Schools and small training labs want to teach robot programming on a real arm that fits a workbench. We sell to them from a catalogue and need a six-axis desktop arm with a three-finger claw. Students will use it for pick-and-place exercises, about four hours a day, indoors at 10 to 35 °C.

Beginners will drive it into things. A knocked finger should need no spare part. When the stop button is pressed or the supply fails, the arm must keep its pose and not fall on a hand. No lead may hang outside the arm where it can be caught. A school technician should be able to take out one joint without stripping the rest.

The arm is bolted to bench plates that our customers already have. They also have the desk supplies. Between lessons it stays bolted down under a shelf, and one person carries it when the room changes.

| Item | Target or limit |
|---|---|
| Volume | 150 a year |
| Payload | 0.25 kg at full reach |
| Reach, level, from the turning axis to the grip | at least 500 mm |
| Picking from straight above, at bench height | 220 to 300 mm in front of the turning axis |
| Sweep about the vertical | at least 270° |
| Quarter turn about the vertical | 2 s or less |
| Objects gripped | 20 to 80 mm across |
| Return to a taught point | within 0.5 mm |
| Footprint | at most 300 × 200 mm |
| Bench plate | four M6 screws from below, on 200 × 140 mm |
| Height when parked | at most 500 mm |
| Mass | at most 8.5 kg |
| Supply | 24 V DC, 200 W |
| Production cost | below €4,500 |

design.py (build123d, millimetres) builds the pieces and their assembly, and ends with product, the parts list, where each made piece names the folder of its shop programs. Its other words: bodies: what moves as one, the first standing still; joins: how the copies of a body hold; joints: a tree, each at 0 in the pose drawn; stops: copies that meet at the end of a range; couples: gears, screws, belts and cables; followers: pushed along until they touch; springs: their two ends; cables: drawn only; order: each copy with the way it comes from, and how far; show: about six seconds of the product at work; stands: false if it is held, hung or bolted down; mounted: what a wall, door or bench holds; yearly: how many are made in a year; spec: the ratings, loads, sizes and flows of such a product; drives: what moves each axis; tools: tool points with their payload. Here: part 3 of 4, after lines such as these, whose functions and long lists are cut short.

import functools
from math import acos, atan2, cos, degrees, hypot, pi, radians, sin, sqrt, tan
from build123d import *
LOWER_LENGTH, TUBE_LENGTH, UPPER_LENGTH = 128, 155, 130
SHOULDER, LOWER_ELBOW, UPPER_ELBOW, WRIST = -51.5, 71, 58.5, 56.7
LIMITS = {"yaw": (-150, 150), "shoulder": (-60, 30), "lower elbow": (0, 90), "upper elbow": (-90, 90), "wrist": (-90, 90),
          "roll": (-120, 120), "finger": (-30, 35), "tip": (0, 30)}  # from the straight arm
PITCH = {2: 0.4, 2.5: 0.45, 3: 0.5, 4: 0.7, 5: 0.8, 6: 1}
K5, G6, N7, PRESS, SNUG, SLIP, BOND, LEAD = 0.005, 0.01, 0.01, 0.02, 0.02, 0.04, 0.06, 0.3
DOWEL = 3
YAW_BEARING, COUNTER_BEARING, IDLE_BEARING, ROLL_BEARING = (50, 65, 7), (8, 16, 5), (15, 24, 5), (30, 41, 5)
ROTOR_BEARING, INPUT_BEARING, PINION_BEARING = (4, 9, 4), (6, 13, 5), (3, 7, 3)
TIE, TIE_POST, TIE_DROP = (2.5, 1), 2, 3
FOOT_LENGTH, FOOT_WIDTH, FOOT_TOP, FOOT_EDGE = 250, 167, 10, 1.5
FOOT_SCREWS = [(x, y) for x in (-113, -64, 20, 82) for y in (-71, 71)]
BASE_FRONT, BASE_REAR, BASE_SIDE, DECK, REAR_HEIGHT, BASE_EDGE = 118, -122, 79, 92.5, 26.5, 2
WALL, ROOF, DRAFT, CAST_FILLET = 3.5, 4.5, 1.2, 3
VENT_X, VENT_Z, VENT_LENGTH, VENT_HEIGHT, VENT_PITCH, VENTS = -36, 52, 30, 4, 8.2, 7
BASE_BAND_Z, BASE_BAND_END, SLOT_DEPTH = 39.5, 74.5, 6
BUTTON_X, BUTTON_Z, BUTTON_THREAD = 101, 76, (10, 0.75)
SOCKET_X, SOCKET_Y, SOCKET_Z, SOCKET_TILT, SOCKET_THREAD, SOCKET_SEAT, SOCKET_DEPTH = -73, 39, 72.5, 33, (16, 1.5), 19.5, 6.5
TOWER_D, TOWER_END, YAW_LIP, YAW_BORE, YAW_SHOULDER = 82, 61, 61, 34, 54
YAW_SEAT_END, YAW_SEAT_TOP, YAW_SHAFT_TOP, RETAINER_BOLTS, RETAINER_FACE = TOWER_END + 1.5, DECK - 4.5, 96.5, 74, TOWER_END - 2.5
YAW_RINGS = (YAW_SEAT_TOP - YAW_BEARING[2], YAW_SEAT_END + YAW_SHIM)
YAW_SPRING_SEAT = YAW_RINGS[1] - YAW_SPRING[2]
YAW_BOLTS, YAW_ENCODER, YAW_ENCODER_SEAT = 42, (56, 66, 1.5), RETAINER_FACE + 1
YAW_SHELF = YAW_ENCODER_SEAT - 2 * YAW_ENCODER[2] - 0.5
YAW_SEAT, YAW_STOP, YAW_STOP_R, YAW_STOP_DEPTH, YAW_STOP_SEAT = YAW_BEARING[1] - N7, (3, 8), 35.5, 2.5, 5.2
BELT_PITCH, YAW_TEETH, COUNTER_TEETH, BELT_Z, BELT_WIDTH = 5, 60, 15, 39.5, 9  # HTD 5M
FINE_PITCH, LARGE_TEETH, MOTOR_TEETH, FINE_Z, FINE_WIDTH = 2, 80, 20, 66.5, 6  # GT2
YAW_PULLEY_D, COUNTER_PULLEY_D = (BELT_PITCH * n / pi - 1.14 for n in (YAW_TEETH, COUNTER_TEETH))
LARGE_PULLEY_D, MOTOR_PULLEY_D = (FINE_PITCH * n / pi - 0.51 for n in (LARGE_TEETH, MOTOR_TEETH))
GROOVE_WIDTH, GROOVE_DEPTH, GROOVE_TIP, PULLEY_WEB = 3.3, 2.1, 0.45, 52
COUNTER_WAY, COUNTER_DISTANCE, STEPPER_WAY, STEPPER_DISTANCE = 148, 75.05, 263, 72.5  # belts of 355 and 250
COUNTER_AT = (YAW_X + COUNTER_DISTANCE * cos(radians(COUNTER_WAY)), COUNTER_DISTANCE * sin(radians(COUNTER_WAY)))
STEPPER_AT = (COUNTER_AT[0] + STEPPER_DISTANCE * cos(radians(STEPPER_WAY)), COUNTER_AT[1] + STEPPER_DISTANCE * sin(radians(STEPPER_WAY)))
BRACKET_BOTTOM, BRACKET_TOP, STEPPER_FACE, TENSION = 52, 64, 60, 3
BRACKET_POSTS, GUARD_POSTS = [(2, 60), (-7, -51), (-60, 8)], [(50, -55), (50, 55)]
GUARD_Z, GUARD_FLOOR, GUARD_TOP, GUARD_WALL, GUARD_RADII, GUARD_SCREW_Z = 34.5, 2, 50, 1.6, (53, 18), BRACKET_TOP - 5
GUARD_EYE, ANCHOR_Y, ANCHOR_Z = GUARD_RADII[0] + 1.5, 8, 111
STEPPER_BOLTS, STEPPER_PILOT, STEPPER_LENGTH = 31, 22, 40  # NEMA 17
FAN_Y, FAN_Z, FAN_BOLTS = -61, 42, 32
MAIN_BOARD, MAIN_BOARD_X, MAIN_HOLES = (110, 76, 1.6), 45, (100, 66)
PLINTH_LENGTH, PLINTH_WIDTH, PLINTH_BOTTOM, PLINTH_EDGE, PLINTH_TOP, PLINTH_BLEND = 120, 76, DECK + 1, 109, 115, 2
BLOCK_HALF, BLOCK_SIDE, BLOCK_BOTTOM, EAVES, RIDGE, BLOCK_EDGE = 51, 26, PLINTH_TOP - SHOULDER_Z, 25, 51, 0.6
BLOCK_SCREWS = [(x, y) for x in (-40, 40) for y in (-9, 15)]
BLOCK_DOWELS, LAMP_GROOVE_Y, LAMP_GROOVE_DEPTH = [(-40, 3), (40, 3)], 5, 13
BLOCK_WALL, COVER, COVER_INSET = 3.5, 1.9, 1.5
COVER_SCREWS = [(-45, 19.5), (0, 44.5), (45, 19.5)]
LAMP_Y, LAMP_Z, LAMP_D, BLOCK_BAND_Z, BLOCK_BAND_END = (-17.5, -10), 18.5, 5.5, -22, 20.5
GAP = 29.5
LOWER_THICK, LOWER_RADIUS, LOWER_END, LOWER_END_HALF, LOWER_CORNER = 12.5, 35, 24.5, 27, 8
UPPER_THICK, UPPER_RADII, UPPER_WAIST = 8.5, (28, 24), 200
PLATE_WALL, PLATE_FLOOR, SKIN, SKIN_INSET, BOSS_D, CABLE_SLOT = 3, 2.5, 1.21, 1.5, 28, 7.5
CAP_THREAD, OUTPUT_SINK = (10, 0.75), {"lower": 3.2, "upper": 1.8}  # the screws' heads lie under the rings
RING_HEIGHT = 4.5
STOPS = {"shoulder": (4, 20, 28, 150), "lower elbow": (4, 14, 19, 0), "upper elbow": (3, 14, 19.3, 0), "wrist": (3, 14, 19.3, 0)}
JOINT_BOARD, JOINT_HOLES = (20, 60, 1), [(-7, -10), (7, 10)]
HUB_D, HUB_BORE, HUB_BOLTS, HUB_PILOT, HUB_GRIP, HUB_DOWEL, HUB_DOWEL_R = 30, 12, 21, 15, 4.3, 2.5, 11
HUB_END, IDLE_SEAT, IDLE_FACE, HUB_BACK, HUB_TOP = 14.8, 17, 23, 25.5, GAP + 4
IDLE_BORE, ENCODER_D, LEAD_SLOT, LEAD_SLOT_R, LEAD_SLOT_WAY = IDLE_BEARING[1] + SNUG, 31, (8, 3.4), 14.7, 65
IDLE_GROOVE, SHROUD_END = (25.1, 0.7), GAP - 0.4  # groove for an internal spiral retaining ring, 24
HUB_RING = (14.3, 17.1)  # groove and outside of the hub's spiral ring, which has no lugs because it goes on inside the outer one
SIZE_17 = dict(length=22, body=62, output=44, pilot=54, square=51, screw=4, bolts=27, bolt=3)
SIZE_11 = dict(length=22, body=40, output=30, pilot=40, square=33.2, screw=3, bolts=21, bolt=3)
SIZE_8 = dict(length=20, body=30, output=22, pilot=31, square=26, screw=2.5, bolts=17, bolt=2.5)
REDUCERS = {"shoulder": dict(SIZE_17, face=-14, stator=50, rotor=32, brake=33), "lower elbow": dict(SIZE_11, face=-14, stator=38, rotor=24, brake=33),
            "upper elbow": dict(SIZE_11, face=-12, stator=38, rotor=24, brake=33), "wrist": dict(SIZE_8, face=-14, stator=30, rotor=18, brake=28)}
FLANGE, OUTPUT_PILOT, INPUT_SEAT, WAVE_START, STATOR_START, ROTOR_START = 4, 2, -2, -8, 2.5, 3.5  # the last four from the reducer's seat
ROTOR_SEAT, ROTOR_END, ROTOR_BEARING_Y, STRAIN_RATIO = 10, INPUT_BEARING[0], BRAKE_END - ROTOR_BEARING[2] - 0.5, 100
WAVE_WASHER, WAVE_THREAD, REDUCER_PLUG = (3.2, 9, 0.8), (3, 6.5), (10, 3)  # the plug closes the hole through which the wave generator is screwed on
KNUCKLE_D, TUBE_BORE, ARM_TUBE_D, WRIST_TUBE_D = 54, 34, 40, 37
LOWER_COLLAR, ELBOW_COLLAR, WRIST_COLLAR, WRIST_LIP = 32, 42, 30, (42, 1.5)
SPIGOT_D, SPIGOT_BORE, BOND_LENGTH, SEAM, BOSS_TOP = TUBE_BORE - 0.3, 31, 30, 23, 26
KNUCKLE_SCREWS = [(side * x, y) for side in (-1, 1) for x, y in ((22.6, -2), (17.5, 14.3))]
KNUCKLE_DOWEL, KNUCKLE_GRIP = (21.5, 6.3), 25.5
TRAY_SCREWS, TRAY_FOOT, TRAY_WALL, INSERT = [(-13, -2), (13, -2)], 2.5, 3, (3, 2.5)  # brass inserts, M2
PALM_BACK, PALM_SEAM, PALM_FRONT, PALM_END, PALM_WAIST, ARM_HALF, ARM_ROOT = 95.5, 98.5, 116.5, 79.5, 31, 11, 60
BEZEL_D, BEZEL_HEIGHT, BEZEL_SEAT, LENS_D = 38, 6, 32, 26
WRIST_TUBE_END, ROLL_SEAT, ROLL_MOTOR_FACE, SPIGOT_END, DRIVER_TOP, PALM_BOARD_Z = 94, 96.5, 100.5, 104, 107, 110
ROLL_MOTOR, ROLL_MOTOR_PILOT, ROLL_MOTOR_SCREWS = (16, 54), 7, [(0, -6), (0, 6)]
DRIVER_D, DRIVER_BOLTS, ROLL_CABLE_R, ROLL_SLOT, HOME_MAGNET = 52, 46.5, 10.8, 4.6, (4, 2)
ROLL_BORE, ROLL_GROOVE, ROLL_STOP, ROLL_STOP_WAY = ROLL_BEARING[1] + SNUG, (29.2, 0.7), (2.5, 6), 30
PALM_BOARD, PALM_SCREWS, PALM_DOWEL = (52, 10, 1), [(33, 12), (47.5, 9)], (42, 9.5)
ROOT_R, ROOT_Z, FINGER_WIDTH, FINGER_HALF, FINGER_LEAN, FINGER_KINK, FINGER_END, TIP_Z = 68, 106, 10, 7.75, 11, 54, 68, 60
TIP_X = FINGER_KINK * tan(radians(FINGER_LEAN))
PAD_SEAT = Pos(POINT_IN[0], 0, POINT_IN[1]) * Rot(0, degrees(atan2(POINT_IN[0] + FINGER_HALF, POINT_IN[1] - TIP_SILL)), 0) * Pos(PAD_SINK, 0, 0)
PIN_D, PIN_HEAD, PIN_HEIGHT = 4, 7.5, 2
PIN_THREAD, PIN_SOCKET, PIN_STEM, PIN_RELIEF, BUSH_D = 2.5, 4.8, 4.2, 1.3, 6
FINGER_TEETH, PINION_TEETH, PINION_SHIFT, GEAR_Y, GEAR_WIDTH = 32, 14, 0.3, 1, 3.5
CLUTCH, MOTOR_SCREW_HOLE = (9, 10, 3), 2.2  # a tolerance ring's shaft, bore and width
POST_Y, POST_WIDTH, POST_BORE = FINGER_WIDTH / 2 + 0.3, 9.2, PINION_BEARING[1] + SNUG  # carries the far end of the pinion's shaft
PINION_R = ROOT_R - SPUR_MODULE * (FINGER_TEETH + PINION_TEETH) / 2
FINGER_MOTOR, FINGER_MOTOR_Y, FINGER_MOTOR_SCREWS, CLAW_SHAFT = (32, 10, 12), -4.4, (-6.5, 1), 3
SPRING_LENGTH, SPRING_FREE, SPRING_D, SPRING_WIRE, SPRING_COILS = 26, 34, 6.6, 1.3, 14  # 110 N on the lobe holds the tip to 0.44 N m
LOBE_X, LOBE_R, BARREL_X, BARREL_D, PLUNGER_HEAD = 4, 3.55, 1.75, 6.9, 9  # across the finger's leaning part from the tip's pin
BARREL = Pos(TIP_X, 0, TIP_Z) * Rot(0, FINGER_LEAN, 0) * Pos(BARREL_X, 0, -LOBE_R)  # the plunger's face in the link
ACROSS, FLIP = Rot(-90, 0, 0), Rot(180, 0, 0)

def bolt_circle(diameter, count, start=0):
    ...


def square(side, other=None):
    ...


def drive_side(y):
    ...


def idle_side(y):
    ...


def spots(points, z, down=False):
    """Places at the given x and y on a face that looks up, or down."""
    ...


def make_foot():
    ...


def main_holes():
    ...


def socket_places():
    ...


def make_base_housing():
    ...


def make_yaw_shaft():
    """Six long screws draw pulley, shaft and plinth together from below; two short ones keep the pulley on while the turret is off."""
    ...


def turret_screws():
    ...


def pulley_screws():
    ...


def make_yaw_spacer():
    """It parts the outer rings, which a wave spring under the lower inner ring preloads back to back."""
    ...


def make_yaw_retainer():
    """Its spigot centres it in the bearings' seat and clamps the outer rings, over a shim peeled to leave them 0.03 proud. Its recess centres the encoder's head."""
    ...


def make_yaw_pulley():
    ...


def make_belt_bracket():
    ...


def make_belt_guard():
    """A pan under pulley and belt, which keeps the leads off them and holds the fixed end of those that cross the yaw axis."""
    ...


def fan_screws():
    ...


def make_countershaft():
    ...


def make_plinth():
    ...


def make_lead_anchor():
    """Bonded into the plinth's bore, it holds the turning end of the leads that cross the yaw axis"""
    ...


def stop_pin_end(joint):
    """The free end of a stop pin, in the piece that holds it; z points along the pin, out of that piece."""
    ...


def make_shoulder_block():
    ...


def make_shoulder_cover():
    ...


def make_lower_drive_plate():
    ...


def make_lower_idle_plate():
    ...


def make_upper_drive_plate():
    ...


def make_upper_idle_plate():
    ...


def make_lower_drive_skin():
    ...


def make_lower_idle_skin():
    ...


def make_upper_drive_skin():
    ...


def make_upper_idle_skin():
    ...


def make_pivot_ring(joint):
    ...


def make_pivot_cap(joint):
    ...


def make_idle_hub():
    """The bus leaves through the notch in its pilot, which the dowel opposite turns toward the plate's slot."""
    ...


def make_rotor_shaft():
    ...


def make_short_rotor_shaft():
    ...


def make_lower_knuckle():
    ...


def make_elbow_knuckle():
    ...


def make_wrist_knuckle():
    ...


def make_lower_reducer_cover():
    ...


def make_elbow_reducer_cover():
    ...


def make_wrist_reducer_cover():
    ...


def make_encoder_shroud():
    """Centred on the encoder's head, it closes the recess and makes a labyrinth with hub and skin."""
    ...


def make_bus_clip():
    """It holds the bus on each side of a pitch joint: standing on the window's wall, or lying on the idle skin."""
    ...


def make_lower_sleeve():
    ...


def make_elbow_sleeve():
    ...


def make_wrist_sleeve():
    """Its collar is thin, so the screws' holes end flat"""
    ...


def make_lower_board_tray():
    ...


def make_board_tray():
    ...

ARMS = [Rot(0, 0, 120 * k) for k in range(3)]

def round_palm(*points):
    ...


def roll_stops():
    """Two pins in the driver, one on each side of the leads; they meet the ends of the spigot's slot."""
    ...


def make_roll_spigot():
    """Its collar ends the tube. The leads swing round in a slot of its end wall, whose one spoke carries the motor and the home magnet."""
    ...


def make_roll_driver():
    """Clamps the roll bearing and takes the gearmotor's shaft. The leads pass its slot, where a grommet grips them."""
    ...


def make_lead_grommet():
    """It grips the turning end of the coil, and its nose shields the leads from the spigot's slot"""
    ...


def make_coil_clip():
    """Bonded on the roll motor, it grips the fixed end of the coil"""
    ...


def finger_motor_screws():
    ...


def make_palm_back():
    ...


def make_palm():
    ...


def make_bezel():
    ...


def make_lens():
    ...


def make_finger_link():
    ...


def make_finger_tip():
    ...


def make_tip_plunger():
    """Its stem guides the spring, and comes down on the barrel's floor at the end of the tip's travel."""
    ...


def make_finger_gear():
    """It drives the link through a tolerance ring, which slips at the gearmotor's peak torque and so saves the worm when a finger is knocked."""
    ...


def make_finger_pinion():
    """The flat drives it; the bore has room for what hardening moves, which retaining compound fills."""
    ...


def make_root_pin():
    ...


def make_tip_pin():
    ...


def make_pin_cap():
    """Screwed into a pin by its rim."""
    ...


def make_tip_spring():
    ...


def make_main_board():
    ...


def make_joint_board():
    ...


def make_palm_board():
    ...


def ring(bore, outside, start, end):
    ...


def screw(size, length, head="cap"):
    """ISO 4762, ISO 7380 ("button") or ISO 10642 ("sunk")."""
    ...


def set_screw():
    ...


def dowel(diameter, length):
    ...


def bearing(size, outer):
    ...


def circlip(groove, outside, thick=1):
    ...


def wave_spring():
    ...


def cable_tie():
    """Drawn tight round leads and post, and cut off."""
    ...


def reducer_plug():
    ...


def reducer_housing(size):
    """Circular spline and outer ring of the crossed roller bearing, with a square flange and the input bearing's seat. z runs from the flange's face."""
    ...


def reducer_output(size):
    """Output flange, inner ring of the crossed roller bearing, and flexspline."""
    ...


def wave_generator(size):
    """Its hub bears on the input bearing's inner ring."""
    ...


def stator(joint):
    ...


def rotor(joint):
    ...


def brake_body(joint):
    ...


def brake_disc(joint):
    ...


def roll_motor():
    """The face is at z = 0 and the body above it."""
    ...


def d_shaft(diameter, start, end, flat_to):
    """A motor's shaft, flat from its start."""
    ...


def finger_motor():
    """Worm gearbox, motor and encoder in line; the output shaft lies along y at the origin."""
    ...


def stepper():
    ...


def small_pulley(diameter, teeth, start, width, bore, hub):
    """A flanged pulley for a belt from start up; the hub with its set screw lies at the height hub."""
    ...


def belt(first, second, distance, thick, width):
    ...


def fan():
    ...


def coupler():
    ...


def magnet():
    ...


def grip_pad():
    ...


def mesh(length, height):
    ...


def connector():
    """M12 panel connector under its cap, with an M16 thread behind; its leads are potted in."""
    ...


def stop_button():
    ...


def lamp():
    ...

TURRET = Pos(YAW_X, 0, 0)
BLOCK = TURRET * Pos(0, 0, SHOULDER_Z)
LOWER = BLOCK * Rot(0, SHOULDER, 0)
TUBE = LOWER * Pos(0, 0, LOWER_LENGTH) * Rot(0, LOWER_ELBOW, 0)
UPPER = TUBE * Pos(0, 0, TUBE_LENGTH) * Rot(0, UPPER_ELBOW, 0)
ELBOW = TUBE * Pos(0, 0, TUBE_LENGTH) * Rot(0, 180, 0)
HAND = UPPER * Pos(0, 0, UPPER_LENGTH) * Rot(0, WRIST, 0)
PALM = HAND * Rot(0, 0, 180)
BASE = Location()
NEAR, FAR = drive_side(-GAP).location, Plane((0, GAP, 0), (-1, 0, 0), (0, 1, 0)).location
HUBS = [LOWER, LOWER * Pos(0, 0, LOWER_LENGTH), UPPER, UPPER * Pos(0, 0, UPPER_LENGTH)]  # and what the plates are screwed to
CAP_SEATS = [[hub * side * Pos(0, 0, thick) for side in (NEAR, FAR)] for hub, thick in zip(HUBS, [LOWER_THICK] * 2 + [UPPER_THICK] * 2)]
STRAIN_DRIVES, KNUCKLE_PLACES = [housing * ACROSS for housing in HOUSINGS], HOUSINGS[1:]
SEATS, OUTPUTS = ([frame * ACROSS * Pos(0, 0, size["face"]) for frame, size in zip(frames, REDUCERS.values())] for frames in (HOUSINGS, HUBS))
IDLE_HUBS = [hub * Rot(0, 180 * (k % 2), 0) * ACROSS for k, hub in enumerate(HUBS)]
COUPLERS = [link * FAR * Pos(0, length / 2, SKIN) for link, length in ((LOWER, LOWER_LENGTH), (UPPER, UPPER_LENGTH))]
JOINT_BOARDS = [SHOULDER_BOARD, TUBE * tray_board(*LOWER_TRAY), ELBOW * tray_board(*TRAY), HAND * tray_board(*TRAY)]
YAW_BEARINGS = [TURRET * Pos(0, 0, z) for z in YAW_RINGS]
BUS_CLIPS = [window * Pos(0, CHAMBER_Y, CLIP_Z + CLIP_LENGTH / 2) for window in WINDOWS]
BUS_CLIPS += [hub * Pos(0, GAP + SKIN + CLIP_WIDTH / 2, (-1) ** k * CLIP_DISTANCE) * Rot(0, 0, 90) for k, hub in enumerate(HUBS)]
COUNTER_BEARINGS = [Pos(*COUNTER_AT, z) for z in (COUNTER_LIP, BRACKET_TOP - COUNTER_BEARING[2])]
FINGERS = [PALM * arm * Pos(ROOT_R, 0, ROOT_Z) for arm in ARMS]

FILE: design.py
TIPS, BARRELS = [finger * Pos(TIP_X, 0, TIP_Z) for finger in FINGERS], [finger * BARREL for finger in FINGERS]
FINGER_MOTORS = [PALM * arm * Pos(PINION_R, 0, ROOT_Z) for arm in ARMS]
GEARS, PINIONS = [finger * ACROSS * Pos(0, 0, GEAR_Y) for finger in FINGERS], [motor * ACROSS * Rot(0, 0, 180 / PINION_TEETH) for motor in FINGER_MOTORS]
COUNTER, STEPPER = Pos(*COUNTER_AT), Pos(*STEPPER_AT)
PULLEY_HUBS = [(COUNTER, BELT_Z - 5.5, 3.5), (COUNTER, FINE_Z + 11.5, 3.5), (STEPPER, FINE_Z + 11.5, 2)]  # place, height, the shaft's flat
FRONT_MESH = Pos(BASE_FRONT - WALL, 0, FOOT_TOP - 4) * Rot(0, -90 - DRAFT, 0) * Pos(BASE_BAND_Z - FOOT_TOP + 4, 0, 0)
SIDE_MESHES = [Pos(VENT_X, side * (BASE_SIDE - WALL), FOOT_TOP - 4) * Rot(side * (90 + DRAFT), 0, 0) * Pos(0, side * (VENT_Z - FOOT_TOP + 4), 0) for side in (-1, 1)]
PINS = [(f * drive_side(-ARM_HALF).location, f * idle_side(ARM_HALF).location) for f in FINGERS]
PINS += [(t * drive_side(-FINGER_WIDTH / 2).location, t * idle_side(FINGER_WIDTH / 2).location) for t in TIPS]


def copies_of(shape, places):
    return [place * shape for place in places]


def each(frames, *places):
    return [frame * place for frame in frames for place in places]


def output_screws(k):
    link, size = "lower" if k < 2 else "upper", list(REDUCERS.values())[k]
    return each([HUBS[k] * NEAR], *spots(bolt_circle(size["bolts"], 6), (LOWER_THICK if k < 2 else UPPER_THICK) - OUTPUT_SINK[link]))


def reducer_screws(seats, size):
    return each(seats, *spots(square(size["square"]), -FLANGE, down=True))


if __name__ == "__main__":
    assembly = Compound(children=[
        BASE * make_foot(),  # Foot-1
        BASE * make_base_housing(),  # Base housing-1
        *copies_of(screw(4, 12), spots(FOOT_SCREWS, 5, down=True)),  # Foot screw
        FRONT_MESH * mesh(19, 2 * BASE_SIDE - 21),  # Front mesh-1
        *copies_of(mesh(VENT_LENGTH + 6, VENTS * VENT_PITCH + 2), SIDE_MESHES),  # Side mesh
        socket_places()[0] * connector(),  # Connector-1
        socket_places()[1] * connector(),  # Host connector-1
        drive_side(-BASE_SIDE).location * Pos(BUTTON_X, BUTTON_Z) * stop_button(),  # Stop button-1
        Pos(MAIN_BOARD_X, 0, FOOT_TOP) * make_main_board(),  # Main board-1
        *copies_of(screw(3, 6), spots(main_holes(), FOOT_TOP + MAIN_BOARD[2])),  # Main board screw
        *copies_of(bearing(YAW_BEARING, True), YAW_BEARINGS),  # Yaw bearing outer
        *copies_of(bearing(YAW_BEARING, False), YAW_BEARINGS),  # Yaw bearing inner
        YAW_BEARINGS[1] * Pos(0, 0, YAW_BEARING[2]) * make_yaw_spacer(),  # Yaw spacer-1
        TURRET * ring(YAW_LIP, YAW_BEARING[1] - 0.2, YAW_SEAT_END, YAW_RINGS[1]),  # Yaw shim-1
        TURRET * Pos(0, 0, YAW_SPRING_SEAT) * wave_spring(),  # Yaw wave spring-1
        TURRET * make_yaw_retainer(),  # Yaw retainer-1
        *copies_of(screw(3, 8), each([TURRET], *spots(bolt_circle(RETAINER_BOLTS, 4, 45), RETAINER_FACE, down=True))),  # Retainer screw
        TURRET * ring(*YAW_ENCODER[:2], YAW_ENCODER_SEAT - YAW_ENCODER[2], YAW_ENCODER_SEAT),  # Yaw encoder head-1
        TURRET * ring(YAW_ENCODER[0], YAW_ENCODER[1] - 1, YAW_SHELF, YAW_SHELF + YAW_ENCODER[2]),  # Yaw encoder ring-1
        TURRET * make_yaw_shaft(),  # Yaw shaft-1
        TURRET * make_yaw_pulley(),  # Yaw pulley-1
        *copies_of(screw(4, 16), each([TURRET], *spots(pulley_screws(), PULLEY_WEB, down=True))),  # Pulley screw
        BASE * make_belt_bracket(),  # Belt bracket-1
        *copies_of(screw(4, 18), spots(BRACKET_POSTS, BRACKET_BOTTOM, down=True)),  # Bracket screw
        *copies_of(bearing(COUNTER_BEARING, True), COUNTER_BEARINGS),  # Counter bearing outer
        *copies_of(bearing(COUNTER_BEARING, False), COUNTER_BEARINGS),  # Counter bearing inner
        COUNTER * make_countershaft(),  # Countershaft-1
        COUNTER * small_pulley(COUNTER_PULLEY_D, COUNTER_TEETH, BELT_Z, BELT_WIDTH, 8, PULLEY_HUBS[0][1]),  # Counter pulley-1
        COUNTER * small_pulley(LARGE_PULLEY_D, LARGE_TEETH, FINE_Z, FINE_WIDTH, 8, PULLEY_HUBS[1][1]),  # Large pulley-1
        STEPPER * small_pulley(MOTOR_PULLEY_D, MOTOR_TEETH, FINE_Z, FINE_WIDTH, 5, PULLEY_HUBS[2][1]),  # Motor pulley-1
        *copies_of(set_screw(), [place * Pos(flat + 4, 0, z) * Rot(0, 90, 0) for place, z, flat in PULLEY_HUBS]),  # Set screw
        TURRET * Pos(0, 0, BELT_Z) * Rot(0, 0, COUNTER_WAY) * belt(YAW_PULLEY_D, COUNTER_PULLEY_D, COUNTER_DISTANCE, 1.6, BELT_WIDTH),  # Yaw belt-1
        COUNTER * Pos(0, 0, FINE_Z) * Rot(0, 0, STEPPER_WAY) * belt(LARGE_PULLEY_D, MOTOR_PULLEY_D, STEPPER_DISTANCE, 0.7, FINE_WIDTH),  # Motor belt-1
        STEPPER * Pos(0, 0, STEPPER_FACE) * stepper(),  # Yaw motor-1
        STEPPER * Pos(0, 0, STEPPER_FACE) * d_shaft(5, 22, -29, 5),  # Yaw motor shaft-1
        *copies_of(screw(3, 8, "button"), each([STEPPER], *spots(square(STEPPER_BOLTS), BRACKET_TOP))),  # Yaw motor screw
        drive_side(FAN_Y).location * Pos(VENT_X, FAN_Z) * fan(),  # Fan-1
        *copies_of(screw(3, 14, "sunk"), each(fan_screws(), Pos(0, 0, 10))),  # Fan screw
        BASE * make_belt_guard(),  # Belt guard-1
        *copies_of(screw(4, 12), spots(GUARD_POSTS, GUARD_SCREW_Z, down=True)),  # Guard screw
        TURRET * make_lead_anchor(),  # Lead anchor-1
        *copies_of(cable_tie(), [TURRET * Pos(0, y, z - TIE_DROP) for y, z in ((0, GUARD_Z), (ANCHOR_Y, ANCHOR_Z))]),  # Cable tie

        TURRET * make_plinth(),  # Plinth-1
        *copies_of(screw(4, 55), each([TURRET], *spots(turret_screws(), PULLEY_WEB, down=True))),  # Plinth screw
        TURRET * Pos(YAW_STOP_R, 0, PLINTH_BOTTOM + YAW_STOP_SEAT) * FLIP * dowel(*YAW_STOP),  # Yaw stop pin-1
        *copies_of(dowel(DOWEL, 10), each([TURRET], *spots(BLOCK_DOWELS, PLINTH_TOP - 5))),  # Block dowel
        BLOCK * make_shoulder_block(),  # Shoulder block-1
        *copies_of(screw(5, 16), each([TURRET], *spots(BLOCK_SCREWS, PLINTH_TOP - 8.5, down=True))),  # Block screw
        BLOCK * drive_side(COVER - BLOCK_SIDE).location * make_shoulder_cover(),  # Shoulder cover-1
        *copies_of(screw(2.5, 5, "button"), each([BLOCK * drive_side(-BLOCK_SIDE).location], *spots(COVER_SCREWS, 0))),  # Shoulder cover screw
        *copies_of(lamp(), [BLOCK * Plane.YZ.offset(BLOCK_HALF).location * Pos(y, LAMP_Z) for y in LAMP_Y]),  # Status lamp

        BLOCK * Pos(BLOCK_HALF - BLOCK_WALL, 0, BLOCK_BAND_Z + 3.5) * Rot(0, -90, 0) * mesh(11, 2 * BLOCK_BAND_END + 3),  # Block mesh-1

        *copies_of(make_idle_hub(), IDLE_HUBS),  # Idle hub
        *copies_of(dowel(HUB_DOWEL, 8), each(IDLE_HUBS, Pos(0, HUB_DOWEL_R, HUB_BACK + 0.5))),  # Hub dowel
        *copies_of(bearing(IDLE_BEARING, True), each(STRAIN_DRIVES, Pos(0, 0, IDLE_SEAT))),  # Idle bearing outer
        *copies_of(bearing(IDLE_BEARING, False), each(IDLE_HUBS, Pos(0, 0, IDLE_SEAT))),  # Idle bearing inner
        *copies_of(ring(HUB_BORE - 0.6, HUB_BORE - BOND, HUB_END + 2, GAP), IDLE_HUBS),  # Cable bush
        *copies_of(circlip(*HUB_RING), each(IDLE_HUBS, Pos(0, 0, IDLE_SEAT - 1))),  # Hub circlip
        *copies_of(circlip(22.2, IDLE_GROOVE[0], IDLE_GROOVE[1] - 0.1), each(STRAIN_DRIVES, Pos(0, 0, IDLE_SEAT - IDLE_GROOVE[1] + 0.1))),  # Idle retaining ring
        *copies_of(make_bus_clip(), BUS_CLIPS),  # Bus clip
        *copies_of(ring(19, ENCODER_D, IDLE_FACE, IDLE_FACE + 1.2), STRAIN_DRIVES),  # Joint encoder head
        *copies_of(ring(17.5, HUB_D - 1, HUB_BACK - 0.9, HUB_BACK), IDLE_HUBS),  # Joint encoder ring
        *copies_of(screw(2.5, 8), each([hub * FAR for hub in HUBS], *spots(bolt_circle(HUB_BOLTS, 4, 45), HUB_GRIP))),  # Hub screw
        BLOCK * stop_pin_end("shoulder") * FLIP * dowel(*STOPS["shoulder"][:2]),  # Shoulder stop pin-1
        TUBE * stop_pin_end("lower elbow") * FLIP * dowel(*STOPS["lower elbow"][:2]),  # Elbow stop pin-1
        *copies_of(dowel(*STOPS["wrist"][:2]), [ELBOW * stop_pin_end("upper elbow") * FLIP, HAND * stop_pin_end("wrist") * FLIP]),  # Knuckle stop pin

        SEATS[0] * reducer_housing(SIZE_17),  # Shoulder reducer-1
        OUTPUTS[0] * reducer_output(SIZE_17),  # Shoulder flexspline-1
        SEATS[0] * wave_generator(SIZE_17),  # Shoulder wave generator-1
        *copies_of(screw(4, 12), reducer_screws(SEATS[:1], SIZE_17)),  # Shoulder reducer screw
        *copies_of(reducer_housing(SIZE_11), SEATS[1:3]),  # Elbow reducer
        *copies_of(reducer_output(SIZE_11), OUTPUTS[1:3]),  # Elbow flexspline
        *copies_of(wave_generator(SIZE_11), SEATS[1:3]),  # Elbow wave generator
        *copies_of(screw(3, 10), reducer_screws(SEATS[1:3], SIZE_11)),  # Elbow reducer screw
        SEATS[3] * reducer_housing(SIZE_8),  # Wrist reducer-1
        OUTPUTS[3] * reducer_output(SIZE_8),  # Wrist flexspline-1
        SEATS[3] * wave_generator(SIZE_8),  # Wrist wave generator-1
        *copies_of(screw(2.5, 8), reducer_screws(SEATS[3:], SIZE_8)),  # Wrist reducer screw
        *copies_of(ring(*WAVE_WASHER[:2], -WAVE_WASHER[2], 0), each(SEATS, Pos(0, 0, WAVE_START))),  # Generator washer
        *copies_of(screw(WAVE_THREAD[0], 6), each(SEATS, *spots([(0, 0)], WAVE_START - WAVE_WASHER[2], down=True))),  # Generator screw
        *copies_of(reducer_plug(), [output * Pos(0, 0, -size["length"]) for output, size in zip(OUTPUTS, REDUCERS.values())]),  # Reducer plug
        STRAIN_DRIVES[0] * stator("shoulder"),  # Shoulder stator-1
        STRAIN_DRIVES[0] * rotor("shoulder"),  # Shoulder rotor-1
        STRAIN_DRIVES[1] * stator("lower elbow"),  # Elbow stator-1
        STRAIN_DRIVES[1] * rotor("lower elbow"),  # Elbow rotor-1
        STRAIN_DRIVES[2] * stator("upper elbow"),  # Upper elbow stator-1
        STRAIN_DRIVES[2] * rotor("upper elbow"),  # Upper elbow rotor-1
        STRAIN_DRIVES[3] * stator("wrist"),  # Wrist stator-1
        STRAIN_DRIVES[3] * rotor("wrist"),  # Wrist rotor-1
        *copies_of(make_rotor_shaft(), STRAIN_DRIVES[:2] + STRAIN_DRIVES[3:]),  # Rotor shaft
        STRAIN_DRIVES[2] * make_short_rotor_shaft(),  # Short rotor shaft-1
        *copies_of(brake_body("shoulder"), STRAIN_DRIVES[:3]),  # Brake
        *copies_of(brake_disc("shoulder"), STRAIN_DRIVES[:3]),  # Brake disc
        STRAIN_DRIVES[3] * brake_body("wrist"),  # Wrist brake-1
        STRAIN_DRIVES[3] * brake_disc("wrist"),  # Wrist brake disc-1
        *copies_of(bearing(ROTOR_BEARING, True), each(STRAIN_DRIVES, Pos(0, 0, ROTOR_BEARING_Y))),  # Rotor bearing outer
        *copies_of(bearing(ROTOR_BEARING, False), each(STRAIN_DRIVES, Pos(0, 0, ROTOR_BEARING_Y))),  # Rotor bearing inner
        *copies_of(bearing(INPUT_BEARING, True), each(SEATS, Pos(0, 0, INPUT_SEAT))),  # Input bearing outer
        *copies_of(bearing(INPUT_BEARING, False), each(SEATS, Pos(0, 0, INPUT_SEAT))),  # Input bearing inner

        LOWER * NEAR * make_lower_drive_plate(),  # Lower drive plate-1
        LOWER * NEAR * make_lower_drive_skin(),  # Lower drive skin-1
        LOWER * FAR * make_lower_idle_plate(),  # Lower idle plate-1
        LOWER * FAR * make_lower_idle_skin(),  # Lower idle skin-1
        UPPER * NEAR * make_upper_drive_plate(),  # Upper drive plate-1
        UPPER * NEAR * make_upper_drive_skin(),  # Upper drive skin-1
        UPPER * FAR * make_upper_idle_plate(),  # Upper idle plate-1
        UPPER * FAR * make_upper_idle_skin(),  # Upper idle skin-1
        *copies_of(screw(3, 8), output_screws(0) + output_screws(1)),  # Output screw
        *copies_of(screw(3, 8, "button"), output_screws(2)),  # Elbow output screw
        *copies_of(screw(2.5, 8, "button"), output_screws(3)),  # Wrist output screw
        *copies_of(coupler(), COUPLERS),  # Bus coupler
        *copies_of(make_joint_board(), JOINT_BOARDS),  # Joint board
        *copies_of(screw(2, 4), each(JOINT_BOARDS, *spots(JOINT_HOLES, JOINT_BOARD[2]))),  # Joint board screw
        *copies_of(make_pivot_ring("shoulder"), CAP_SEATS[0]),  # Shoulder ring
        *copies_of(make_pivot_cap("shoulder"), CAP_SEATS[0]),  # Shoulder cap
        *copies_of(make_pivot_ring("lower elbow"), CAP_SEATS[1]),  # Lower elbow ring
        *copies_of(make_pivot_cap("lower elbow"), CAP_SEATS[1]),  # Lower elbow cap
        *copies_of(make_pivot_ring("upper elbow"), CAP_SEATS[2]),  # Upper elbow ring
        *copies_of(make_pivot_cap("upper elbow"), CAP_SEATS[2]),  # Upper elbow cap
        *copies_of(make_pivot_ring("wrist"), CAP_SEATS[3]),  # Wrist ring
        *copies_of(make_pivot_cap("wrist"), CAP_SEATS[3]),  # Wrist cap

        TUBE * make_lower_knuckle(),  # Lower knuckle-1
        ELBOW * make_elbow_knuckle(),  # Elbow knuckle-1
        HAND * make_wrist_knuckle(),  # Wrist knuckle-1
        TUBE * make_lower_reducer_cover(),  # Lower reducer cover-1
        ELBOW * make_elbow_reducer_cover(),  # Elbow reducer cover-1
        HAND * make_wrist_reducer_cover(),  # Wrist reducer cover-1
        *copies_of(make_encoder_shroud(), KNUCKLE_PLACES),  # Encoder shroud
        TUBE * make_lower_sleeve(),  # Lower sleeve-1
        ELBOW * make_elbow_sleeve(),  # Elbow sleeve-1
        HAND * make_wrist_sleeve(),  # Wrist sleeve-1
        TUBE * ring(TUBE_BORE, ARM_TUBE_D, LOWER_COLLAR, TUBE_LENGTH - ELBOW_COLLAR),  # Arm tube-1
        HAND * ring(TUBE_BORE, WRIST_TUBE_D, WRIST_COLLAR + WRIST_LIP[1], WRIST_TUBE_END),  # Wrist tube-1
        *copies_of(screw(2.5, 30), each(KNUCKLE_PLACES, *spots(KNUCKLE_SCREWS, SEAM - KNUCKLE_GRIP, down=True))),  # Knuckle screw
        *copies_of(dowel(DOWEL, 8), each(KNUCKLE_PLACES, Pos(*KNUCKLE_DOWEL, SEAM - 4))),  # Knuckle dowel
        TUBE * make_lower_board_tray(),  # Lower board tray-1
        *copies_of(make_board_tray(), [ELBOW, HAND]),  # Board tray
        *copies_of(screw(2, 6), each(KNUCKLE_PLACES, *spots(TRAY_SCREWS, BOSS_TOP + TRAY_FOOT))),  # Tray screw
        *copies_of(ring(2, INSERT[0], -INSERT[1], 0), each(JOINT_BOARDS[1:], *spots(JOINT_HOLES, 0))),  # Tray insert

        HAND * make_roll_spigot(),  # Roll spigot-1
        HAND * Pos(0, 0, ROLL_MOTOR_FACE) * FLIP * roll_motor(),  # Roll gearmotor-1
        PALM * d_shaft(CLAW_SHAFT, DRIVER_TOP, ROLL_MOTOR_FACE - 7.9, ROLL_MOTOR_FACE + 1.7),  # Roll gearmotor shaft-1
        *copies_of(screw(2, 6, "sunk"), each([HAND], *spots(ROLL_MOTOR_SCREWS, SPIGOT_END))),  # Roll motor screw
        HAND * Pos(ROLL_CABLE_R, 0, SPIGOT_END - HOME_MAGNET[1]) * magnet(),  # Home magnet-1
        *copies_of(dowel(*ROLL_STOP), each([PALM], *spots(roll_stops(), DRIVER_TOP - ROLL_STOP[1]))),  # Roll stop pin
        PALM * Pos(0, 0, ROLL_SEAT) * bearing(ROLL_BEARING, True),  # Roll bearing outer-1
        HAND * Pos(0, 0, ROLL_SEAT) * bearing(ROLL_BEARING, False),  # Roll bearing inner-1
        HAND * Pos(0, 0, ROLL_SEAT + ROLL_BEARING[2]) * circlip(ROLL_GROOVE[0], 33.4, ROLL_GROOVE[1] - 0.1),  # Roll circlip-1
        PALM * make_palm_back(),  # Palm back-1
        PALM * make_roll_driver(),  # Roll driver-1
        *copies_of(screw(2, 8), each([PALM], *spots(bolt_circle(DRIVER_BOLTS, 3, 90), DRIVER_TOP))),  # Driver screw
        PALM * make_lead_grommet(),  # Lead grommet-1
        HAND * make_coil_clip(),  # Coil clip-1
        PALM * Pos(0, 0, PALM_BOARD_Z) * make_palm_board(),  # Palm board-1
        *copies_of(screw(2, 4), each([PALM], *spots(bolt_circle(DRIVER_BOLTS, 3, 30), PALM_BOARD_Z + PALM_BOARD[2]))),  # Palm board screw
        PALM * make_palm(),  # Palm-1
        *copies_of(screw(2.5, 8, "button"), each([PALM], *spots(round_palm(*PALM_SCREWS), PALM_BACK, down=True))),  # Palm screw
        *copies_of(dowel(DOWEL, 8), each([PALM], *spots(round_palm(PALM_DOWEL)[:2], PALM_SEAM - 2.8))),  # Palm dowel
        PALM * Pos(0, 0, PALM_FRONT) * make_bezel(),  # Bezel-1
        PALM * Pos(0, 0, PALM_FRONT + BEZEL_HEIGHT) * make_lens(),  # Lens-1
        *copies_of(finger_motor(), FINGER_MOTORS),  # Finger gearmotor
        *copies_of(d_shaft(CLAW_SHAFT, POST_Y + PINION_BEARING[2], GEAR_Y - 8.9, GEAR_Y), PINIONS),  # Finger gearmotor shaft
        *copies_of(screw(2, 5), each([PALM], *spots(round_palm(*finger_motor_screws()), PALM_BACK + 2.1, down=True))),  # Finger motor screw
        *copies_of(make_finger_pinion(), each(PINIONS, Pos(0, 0, GEAR_Y + 0.1))),  # Finger pinion
        *copies_of(bearing(PINION_BEARING, True), each(PINIONS, Pos(0, 0, POST_Y))),  # Pinion bearing outer
        *copies_of(bearing(PINION_BEARING, False), each(PINIONS, Pos(0, 0, POST_Y))),  # Pinion bearing inner
        *copies_of(make_finger_link(), FINGERS),  # Finger link
        *copies_of(make_finger_gear(), GEARS),  # Finger gear
        *copies_of(ring(PIN_D + 0.03, BUSH_D, -FINGER_WIDTH / 2, FINGER_WIDTH / 2), each(FINGERS, ACROSS)),  # Finger bush
        *copies_of(ring(CLUTCH[0] - SLIP, CLUTCH[1] + SLIP, LEAD, LEAD + CLUTCH[2]), GEARS),  # Tolerance ring
        *copies_of(make_finger_tip(), TIPS),  # Finger tip
        *copies_of(grip_pad(), each(TIPS, PAD_SEAT)),  # Grip pad
        *copies_of(make_tip_plunger(), BARRELS),  # Tip plunger
        *copies_of(make_tip_spring(), each(BARRELS, Pos(0, 0, -PLUNGER_HEAD - SPRING_LENGTH))),  # Tip spring
        *copies_of(make_root_pin(), [head for head, _ in PINS[:3]]),  # Root pin
        *copies_of(make_tip_pin(), [head for head, _ in PINS[3:]]),  # Tip pin
        *copies_of(make_pin_cap(), [cap for _, cap in PINS]),  # Pin cap
    ])


# The product

def at(frame, x=0, y=0, z=0):
    return [round(v, 4) for v in (frame * Pos(x, y, z)).position]


def way(frame, x=0, y=0, z=0):
    return [round(v, 5) for v in (frame * Pos(x, y, z)).position - frame.position]


def n(name, first=1, last=None):
    return [f"{name}-{k}" for k in range(first, (last or first) + 1)]


def one(number, *names):
    return [f"{name}-{number}" for name in names]


def made(material, finish, *names, **more):
    return {name: {"folder": name.lower().replace(" ", "_"), "material": material, "finish": finish, **more} for name in names}


def bought(what, *names, **more):
    return {name: {"bought": what, **more} for name in names}


def unit(what, finish, grams, **more):
    """The parts of one bought unit, each with its mass; more is said of the first."""
    return {name: {"bought": what, "finish": finish, "grams": g, **(more if k == 0 else {})} for k, (name, g) in enumerate(grams.items())}


def threads(size, places, depth, pitch=None, male=False):
    return [{"male": male, "d": size, "pitch": pitch or PITCH[size], "from": at(p), "to": at(p, z=-depth)} for p in places]


AL, HARD_AL, SHEET, STAINLESS = "aluminium 6061-T6", "aluminium 7075-T6", "aluminium 5052-H32", "stainless steel 303"
BRIGHT, DARK, BLACK = "aluminium", "#2f3134 anodised aluminium", "black plastic"
JOINT_NAMES = ["Shoulder", "Lower elbow", "Upper elbow", "Wrist"]
cap_holes = lambda length, thick: {"threads": threads(CAP_THREAD[0], spots([(0, 0), (0, length)], thick), PLATE_FLOOR, CAP_THREAD[1])}
pulley_hole = lambda k: threads(3, [Pos(8, 0, PULLEY_HUBS[k][1]) * Rot(0, 90, 0)], 7.5 - PULLEY_HUBS[k][2])
output_holes = lambda size: threads(size["bolt"], spots(bolt_circle(size["bolts"], 6), -size["length"], down=True), 7)
pin_socket = lambda length: threads(PIN_THREAD, spots([(0, 0)], -length, down=True), PIN_SOCKET)
socket_thread = threads(SOCKET_THREAD[0], [BASE], SOCKET_DEPTH, SOCKET_THREAD[1], True)
hard_pin = lambda size, name, grams: bought("hardened dowel pin ISO 8734, {} x {}".format(*size), name, finish="steel", material="bearing steel 100Cr6", grams=grams)

pieces = {
    **made("aluminium A356", BRIGHT, "Base housing",
           threads=threads(SOCKET_THREAD[0], socket_places(), 6, SOCKET_THREAD[1])
           + threads(BUTTON_THREAD[0], [drive_side(-BASE_SIDE) * Pos(BUTTON_X, BUTTON_Z)], 4.5, BUTTON_THREAD[1])),
    **made(AL, BRIGHT, "Foot", "Yaw spacer", "Yaw retainer", "Yaw pulley", "Belt bracket", "Plinth", "Shoulder block", "Lower knuckle", "Elbow knuckle", "Wrist knuckle",
           "Lower sleeve", "Elbow sleeve", "Wrist sleeve", "Palm back", "Palm"),
    **made(HARD_AL, BRIGHT, "Yaw shaft", "Roll driver", "Finger link"),
    **made(HARD_AL, BRIGHT, "Lower drive plate", "Lower idle plate", **cap_holes(LOWER_LENGTH, LOWER_THICK)),
    **made(HARD_AL, BRIGHT, "Upper drive plate", "Upper idle plate", **cap_holes(UPPER_LENGTH, UPPER_THICK)),
    **made(SHEET, BRIGHT, "Shoulder cover", "Lower drive skin", "Lower idle skin", "Upper drive skin", "Upper idle skin"),
    **made(AL, BRIGHT, *[f"{name} cap" for name in JOINT_NAMES], threads=threads(CAP_THREAD[0], [Pos(0, 0, RING_HEIGHT - 2)], RING_HEIGHT + 0.4, CAP_THREAD[1], True)),
    **made(AL, DARK, *[f"{name} ring" for name in JOINT_NAMES], "Roll spigot", "Bezel"),
    **made(HARD_AL, DARK, "Idle hub", "Finger tip"),
    **made("case-hardening steel 16MnCr5", "blackened steel", "Finger gear", "Finger pinion"),
    **made(STAINLESS, "stainless steel", "Countershaft", "Rotor shaft", "Short rotor shaft", "Tip plunger"),
    **made(STAINLESS, "stainless steel", "Root pin", threads=pin_socket(2 * ARM_HALF)),
    **made(STAINLESS, "stainless steel", "Tip pin", threads=pin_socket(FINGER_WIDTH)),
    **made(STAINLESS, "stainless steel", "Pin cap", threads=threads(PIN_THREAD, [Pos(0, 0, -PIN_RELIEF)], PIN_STEM - PIN_RELIEF, male=True)),
    **made("spring steel", "steel", "Tip spring"),
    **made("acrylic", "white plastic", "Lens"),
    **made("PA12", BLACK, "Lower board tray", "Board tray", "Encoder shroud", "Belt guard", "Lead anchor", "Bus clip", "Coil clip", "Lead grommet"),
    **made("PA12", "#c4c6c8 paint", "Lower reducer cover", "Elbow reducer cover", "Wrist reducer cover"),
    **made("FR4", "green plastic", "Main board", "Joint board", "Palm board"),
    **bought("ISO4762 M2x4", "Joint board screw", "Palm board screw"), **bought("ISO4762 M2x5", "Finger motor screw"), **bought("ISO4762 M2x6", "Tray screw"),
    **bought("ISO4762 M2x8", "Driver screw"), **bought("ISO10642 M2x6", "Roll motor screw"), **bought("INSERT M2x2.5", "Tray insert"),
    **bought("ISO4762 M2.5x8", "Hub screw", "Wrist reducer screw"), **bought("ISO4762 M2.5x30", "Knuckle screw"),
    **bought("ISO7380 M2.5x5", "Shoulder cover screw", finish="stainless steel"), **bought("ISO7380 M2.5x8", "Palm screw", "Wrist output screw"),
    **bought("ISO4762 M3x6", "Main board screw", "Generator screw"), **bought("ISO4762 M3x8", "Retainer screw", "Output screw"), **bought("ISO4762 M3x10", "Elbow reducer screw"),
    **bought("ISO7380 M3x8", "Yaw motor screw", "Elbow output screw"), **bought("ISO10642 M3x14", "Fan screw"), **bought("ISO4026 M3x4", "Set screw"),
    **bought("ISO4762 M4x12", "Foot screw", "Shoulder reducer screw", "Guard screw"), **bought("ISO4762 M4x16", "Pulley screw"), **bought("ISO4762 M4x18", "Bracket screw"),
    **bought("ISO4762 M4x55", "Plinth screw"), **bought("ISO4762 M5x16", "Block screw"), **bought("MAGNET 4x2", "Home magnet"),
    **bought("ISO2338 2.5x8", "Hub dowel"), **bought("ISO2338 3x8", "Knuckle dowel", "Palm dowel"), **bought("ISO2338 3x10", "Block dowel"),
    **hard_pin(YAW_STOP, "Yaw stop pin", 0.4), **hard_pin(STOPS["shoulder"], "Shoulder stop pin", 2), **hard_pin(STOPS["lower elbow"], "Elbow stop pin", 1.4),
    **hard_pin(STOPS["wrist"], "Knuckle stop pin", 0.8), **hard_pin(ROLL_STOP, "Roll stop pin", 0.2),
    **bought("BEARING 688", "Counter bearing outer", "Counter bearing inner"), **bought("BEARING 6802", "Idle bearing outer", "Idle bearing inner"),
    **bought("BEARING 684", "Rotor bearing outer", "Rotor bearing inner"), **bought("BEARING 686", "Input bearing outer", "Input bearing inner"),
    **bought("BEARING 683", "Pinion bearing outer", "Pinion bearing inner"),
    **unit("ball bearing 6810-2RS, 50 x 65 x 7", "steel", {"Yaw bearing outer": 34, "Yaw bearing inner": 18}),
    **unit("crossed roller bearing 30 x 41 x 5", "steel", {"Roll bearing outer": 14, "Roll bearing inner": 7}),
    **bought("spiral retaining ring, 15 x 1, for the groove of DIN 471", "Hub circlip", finish="blackened steel", material="spring steel", flexible=True, grams=0.5),
    **bought("spiral retaining ring, light duty, 30 x 0.6", "Roll circlip", finish="blackened steel", material="spring steel", flexible=True, grams=1),
    **bought("wound polyester sleeve 12 x 11.4, cut to length", "Cable bush", finish="white plastic", material="PET", grams=0.2),
    **bought("internal spiral retaining ring, light duty, 24 x 0.6", "Idle retaining ring", finish="blackened steel", material="spring steel", flexible=True, grams=0.5),
    **bought("wave spring 50.5 x 54 x 0.6, six waves, 200 N at 1.5", "Yaw wave spring", finish="steel", material="spring steel", flexible=True, grams=1.4),
    **bought("laminated shim ring 61 x 64.8 x 0.5, layers of 0.05", "Yaw shim", finish="stainless steel", material="stainless steel 304", grams=1.5),
    **bought("large washer ISO 7093, 3.2 x 9 x 0.8", "Generator washer", finish="zinc steel", material="steel DC01", grams=0.35),
    **bought("NBR sealing cap 10 x 3", "Reducer plug", finish="black rubber", material="rubber NBR", grams=0.3),
    **bought("cable tie 2.5 x 100", "Cable tie", finish=BLACK, material="PA6", flexible=True, grams=0.2),
    **bought("in-line coupler for two latching plugs, 6 ways, pitch 1.5", "Bus coupler", finish=BLACK, material="PA6", grams=1),
    **bought("NBR strip 3 x 1.5, 60 Shore A, cut to length", "Grip pad", finish="black rubber", material="rubber NBR", grams=0.1),
    **bought("tolerance ring 9 x 10 x 3, slips at 0.9 N m", "Tolerance ring", finish="steel", material="spring steel", grams=0.15),
    **bought("sintered bronze bush 4 x 6 x 10", "Finger bush", finish="bronze", material="sintered bronze", grams=1.1),
    **bought("carbon fibre tube 40 x 34, twill, cut to length", "Arm tube", finish="#35363a plastic", material="carbon fibre", grams=46),
    **bought("carbon fibre tube 37 x 34, twill, cut to length", "Wrist tube", finish="#35363a plastic", material="carbon fibre", grams=16),
    **bought("black woven wire vent mesh, cut to size", "Front mesh", "Side mesh", "Block mesh", finish="black paint", material="stainless steel 304", grams=2),
    **unit("HTD 5M pulley, 15 teeth", BRIGHT, {"Counter pulley": 14}, threads=pulley_hole(0)),
    **unit("GT2 pulley, 80 teeth", BRIGHT, {"Large pulley": 48}, threads=pulley_hole(1)),
    **unit("GT2 pulley, 20 teeth", BRIGHT, {"Motor pulley": 6}, threads=pulley_hole(2)),
    **bought("toothed belt HTD 355-5M-9", "Yaw belt", finish="black rubber", material="rubber", grams=12),
    **bought("toothed belt GT2, 250 x 6", "Motor belt", finish="black rubber", material="rubber", grams=2),
    **unit("stepper motor NEMA 17 with encoder, 1.5 A, 0.45 N m", BLACK, {"Yaw motor": 315, "Yaw motor shaft": 8},
           threads=threads(3, spots(square(STEPPER_BOLTS), 0), 5)),
    **unit("frameless brushless motor 50 x 12 with Hall encoder, 24 V 50 W, 0.2 N m", "copper", {"Shoulder stator": 85, "Shoulder rotor": 45}),
    **unit("frameless brushless motor 38 x 12 with Hall encoder, 24 V 30 W, 0.12 N m", "copper", {"Elbow stator": 48, "Elbow rotor": 24}),
    **unit("frameless brushless motor 38 x 10 with Hall encoder, 24 V 25 W, 0.09 N m", "copper", {"Upper elbow stator": 40, "Upper elbow rotor": 19}),
    **unit("frameless brushless motor 30 x 12 with Hall encoder, 24 V 15 W, 0.05 N m", "copper", {"Wrist stator": 31, "Wrist rotor": 13}),
    **unit("strain wave reducer size 17, 100:1, sealed, with crossed roller bearing", "steel", {"Shoulder flexspline": 120, "Shoulder reducer": 240, "Shoulder wave generator": 45},
           threads=output_holes(SIZE_17)),
    **unit("strain wave reducer size 11, 100:1, sealed, with crossed roller bearing", "steel", {"Elbow flexspline": 50, "Elbow reducer": 85, "Elbow wave generator": 18},
           threads=output_holes(SIZE_11)),
    **unit("strain wave reducer size 8, 100:1, sealed, with crossed roller bearing", "steel", {"Wrist flexspline": 28, "Wrist reducer": 52, "Wrist wave generator": 9},
           threads=output_holes(SIZE_8)),
    **unit("spring-applied brake 33 x 9, 24 V 3 W, 0.2 N m", "blackened steel", {"Brake": 38, "Brake disc": 3}),
    **unit("spring-applied brake 28 x 9, 24 V 2 W, 0.06 N m", "blackened steel", {"Wrist brake": 27, "Wrist brake disc": 2}),
    **unit("planetary gear motor 16 x 54 with encoder and suppression, 5 V 0.6 A, 150:1, 0.3 N m", "steel", {"Roll gearmotor": 54, "Roll gearmotor shaft": 0.7},
           threads=threads(2, spots(ROLL_MOTOR_SCREWS, 0, down=True), 4)),
    **unit("worm gear motor 12 x 32 with encoder and suppression, 5 V 0.6 A, 1030:1, 0.35 N m", "brass", {"Finger gearmotor": 16, "Finger gearmotor shaft": 0.6},
           threads=threads(2, spots([(x, FINGER_MOTOR_Y) for x in FINGER_MOTOR_SCREWS], -FINGER_MOTOR[2] / 2, down=True), 3.5)),
    **unit("absolute magnetic ring encoder 66 x 56, 5 V", "green plastic", {"Yaw encoder head": 4, "Yaw encoder ring": 8}),
    **unit("absolute magnetic ring encoder 31 x 18, 5 V", "black plastic", {"Joint encoder head": 1.5, "Joint encoder ring": 2}),
    **unit("fan 40 x 10, 24 V 1 W", BLACK, {"Fan": 14}),
    **unit("panel plug M12, L-coded, male, 16 A, with M16 thread, potted leads and cap", DARK, {"Connector": 28}, threads=socket_thread),
    **unit("panel socket M12, A-coded, female, 2 A, with M16 thread, potted leads and cap", DARK, {"Host connector": 26}, threads=socket_thread),
    **unit("latching stop button M10, two opening contacts, 24 V 1 A", "#e01010 plastic", {"Stop button": 6}, threads=threads(BUTTON_THREAD[0], [BASE], 9, BUTTON_THREAD[1], True)),
    **unit("panel LED 5.5, white, 3 V 3 mA", "white plastic", {"Status lamp": 0.3}),
}

HOUSING_BODIES, PLATE_BODIES = ["turret", "tube link", "tube link", "wrist"], ["lower link", "lower link", "upper link", "upper link"]
HOUSING_COPIES = ["Shoulder block-1", "Lower knuckle-1", "Elbow knuckle-1", "Wrist knuckle-1"]
STOP_COPIES = ["Shoulder stop pin-1", "Elbow stop pin-1", *n("Knuckle stop pin", 1, 2)]
REDUCER_COVERS = one(1, "Lower reducer cover", "Elbow reducer cover", "Wrist reducer cover")
IDLE_SKINS = ["Lower idle skin-1"] * 2 + ["Upper idle skin-1"] * 2
SLEEVES, TRAYS = ["Lower sleeve-1", "Elbow sleeve-1", "Wrist sleeve-1"], ["Lower board tray-1", *n("Board tray", 1, 2)]
# The drive of each pitch joint
MOTORS = [one(1, f"{name} stator", f"{name} rotor") for name in ("Shoulder", "Elbow", "Upper elbow", "Wrist")]
GEARING = [(*one(k, f"{name} reducer", f"{name} flexspline", f"{name} wave generator"), n(f"{name} reducer screw", 4 * k - 3, 4 * k))
           for name, k in (("Shoulder", 1), ("Elbow", 1), ("Elbow", 2), ("Wrist", 1))]
BRAKES = [*[one(k, "Brake", "Brake disc") for k in (1, 2, 3)], one(1, "Wrist brake", "Wrist brake disc")]
SHAFTS = [*n("Rotor shaft", 1, 2), "Short rotor shaft-1", "Rotor shaft-3"]
OUTPUT_SCREWS = [n("Output screw", 1, 6), n("Output screw", 7, 12), n("Elbow output screw", 1, 6), n("Wrist output screw", 1, 6)]
bodies = {
    "base": ["Foot-1"],
    "turret": [*one(1, "Yaw shaft", "Yaw pulley", "Yaw encoder ring", "Plinth", "Yaw stop pin", "Shoulder cover", "Block mesh", "Yaw wave spring", "Lead anchor"),
               "Cable tie-2", *n("Yaw bearing inner", 1, 2),
               *n("Pulley screw", 1, 2), *n("Plinth screw", 1, 6), *n("Block dowel", 1, 2), *n("Block screw", 1, 4), *n("Shoulder cover screw", 1, 3), *n("Status lamp", 1, 2)],
    "lower link": one(1, "Lower drive plate", "Lower drive skin", "Lower idle plate", "Lower idle skin", "Bus coupler"),
    "tube link": ["Arm tube-1"],
    "upper link": [*one(1, "Upper drive plate", "Upper drive skin", "Upper idle plate", "Upper idle skin"), "Bus coupler-2"],
    "wrist": [*one(1, "Wrist tube", "Roll spigot", "Roll gearmotor", "Roll bearing inner", "Roll circlip", "Home magnet", "Coil clip"), *n("Roll motor screw", 1, 2)],
    "claw": [*one(1, "Palm", "Palm back", "Roll driver", "Roll gearmotor shaft", "Roll bearing outer", "Palm board", "Bezel", "Lens", "Lead grommet"), *n("Driver screw", 1, 3),
             *n("Palm board screw", 1, 3), *n("Palm screw", 1, 6), *n("Palm dowel", 1, 2), *n("Finger gearmotor", 1, 3), *n("Finger motor screw", 1, 6),
             *n("Root pin", 1, 3), *n("Pin cap", 1, 3), *n("Roll stop pin", 1, 2), *n("Pinion bearing outer", 1, 3)],
    "countershaft": [*one(1, "Countershaft", "Counter pulley", "Large pulley"), *n("Counter bearing inner", 1, 2), *n("Set screw", 1, 2)],
    "yaw motor": ["Yaw motor shaft-1", "Motor pulley-1", "Set screw-3"],
}
# The spiral rings are pushed on over a cone, or in through a funnel, and spring into their grooves: snap
joins = [["Front mesh-1", "Base housing-1", "glue"], ["Side mesh-1", "Base housing-1", "glue"], ["Side mesh-2", "Base housing-1", "glue"],
         ["Block mesh-1", "Shoulder block-1", "glue"], ["Yaw encoder head-1", "Yaw retainer-1", "glue"], ["Yaw encoder ring-1", "Yaw pulley-1", "glue"],
         ["Yaw stop pin-1", "Plinth-1", "press"], ["Lower drive skin-1", "Lower drive plate-1", "glue"], ["Upper drive skin-1", "Upper drive plate-1", "glue"],
         ["Bus coupler-1", "Lower idle skin-1", "glue"], ["Bus coupler-2", "Upper idle skin-1", "glue"], ["Arm tube-1", "Lower sleeve-1", "glue"],
         ["Arm tube-1", "Elbow sleeve-1", "glue"], ["Wrist tube-1", "Wrist sleeve-1", "glue"], ["Wrist tube-1", "Roll spigot-1", "glue"],
         ["Roll bearing inner-1", "Roll spigot-1", "glue"], ["Roll bearing outer-1", "Palm back-1", "glue"], ["Roll circlip-1", "Roll spigot-1", "snap"],
         ["Home magnet-1", "Roll spigot-1", "glue"], ["Lead grommet-1", "Roll driver-1", "glue"], ["Bezel-1", "Palm-1", "glue"], ["Lens-1", "Bezel-1", "glue"],
         ["Coil clip-1", "Roll gearmotor-1", "glue"], ["Lead anchor-1", "Plinth-1", "glue"], ["Cable tie-1", "Belt guard-1", "tie"], ["Cable tie-2", "Lead anchor-1", "tie"]]

joins += [[*one(k, piece), holder, "press"] for k in (1, 2) for piece, holder in (
    ("Yaw bearing outer", "Base housing-1"), ("Counter bearing inner", "Countershaft-1"), ("Block dowel", "Plinth-1"), ("Roll stop pin", "Roll driver-1"),
    ("Palm dowel", "Palm-1"))]
joins += [[*one(k, piece), holder, "glue"] for k in (1, 2) for piece, holder in (
    ("Yaw bearing inner", "Yaw shaft-1"), ("Counter bearing outer", "Belt bracket-1"), ("Status lamp", "Shoulder block-1"))]


def hinge(name, on, moves, frame, axis, limits=None, pose=0, **more):
    span = {"range": [round(v - pose, 2) for v in LIMITS[limits]]} if limits else {}
    return {"name": name, "type": "hinge", "on": on, "moves": moves, "at": at(frame), "axis": way(frame, *axis), **span, **more}


X, Y, Z = (1, 0, 0), (0, 1, 0), (0, 0, 1)
joints = [hinge("yaw", "base", "turret", TURRET * Pos(0, 0, DECK - 16), Z, "yaw"),
          hinge("shoulder", "turret", "lower link", LOWER, Y, "shoulder", SHOULDER),
          hinge("lower elbow", "lower link", "tube link", TUBE, Y, "lower elbow", LOWER_ELBOW),
          hinge("upper elbow", "tube link", "upper link", UPPER, Y, "upper elbow", UPPER_ELBOW),
          hinge("wrist", "upper link", "wrist", HAND, Y, "wrist", WRIST),
          hinge("roll", "wrist", "claw", PALM * Pos(0, 0, ROLL_SEAT + 2.5), Z, "roll"),
          hinge("countershaft", "base", "countershaft", COUNTER * Pos(0, 0, BRACKET_BOTTOM + 6), Z),
          hinge("yaw motor", "base", "yaw motor", STEPPER * Pos(0, 0, STEPPER_FACE - 10), Z)]
couples = [{"follows": "countershaft", "drive": "yaw", "between": ["Counter pulley-1", "Yaw pulley-1"], "belt": "Yaw belt-1"},
           {"follows": "yaw motor", "drive": "countershaft", "between": ["Motor pulley-1", "Large pulley-1"], "belt": "Motor belt-1"}]
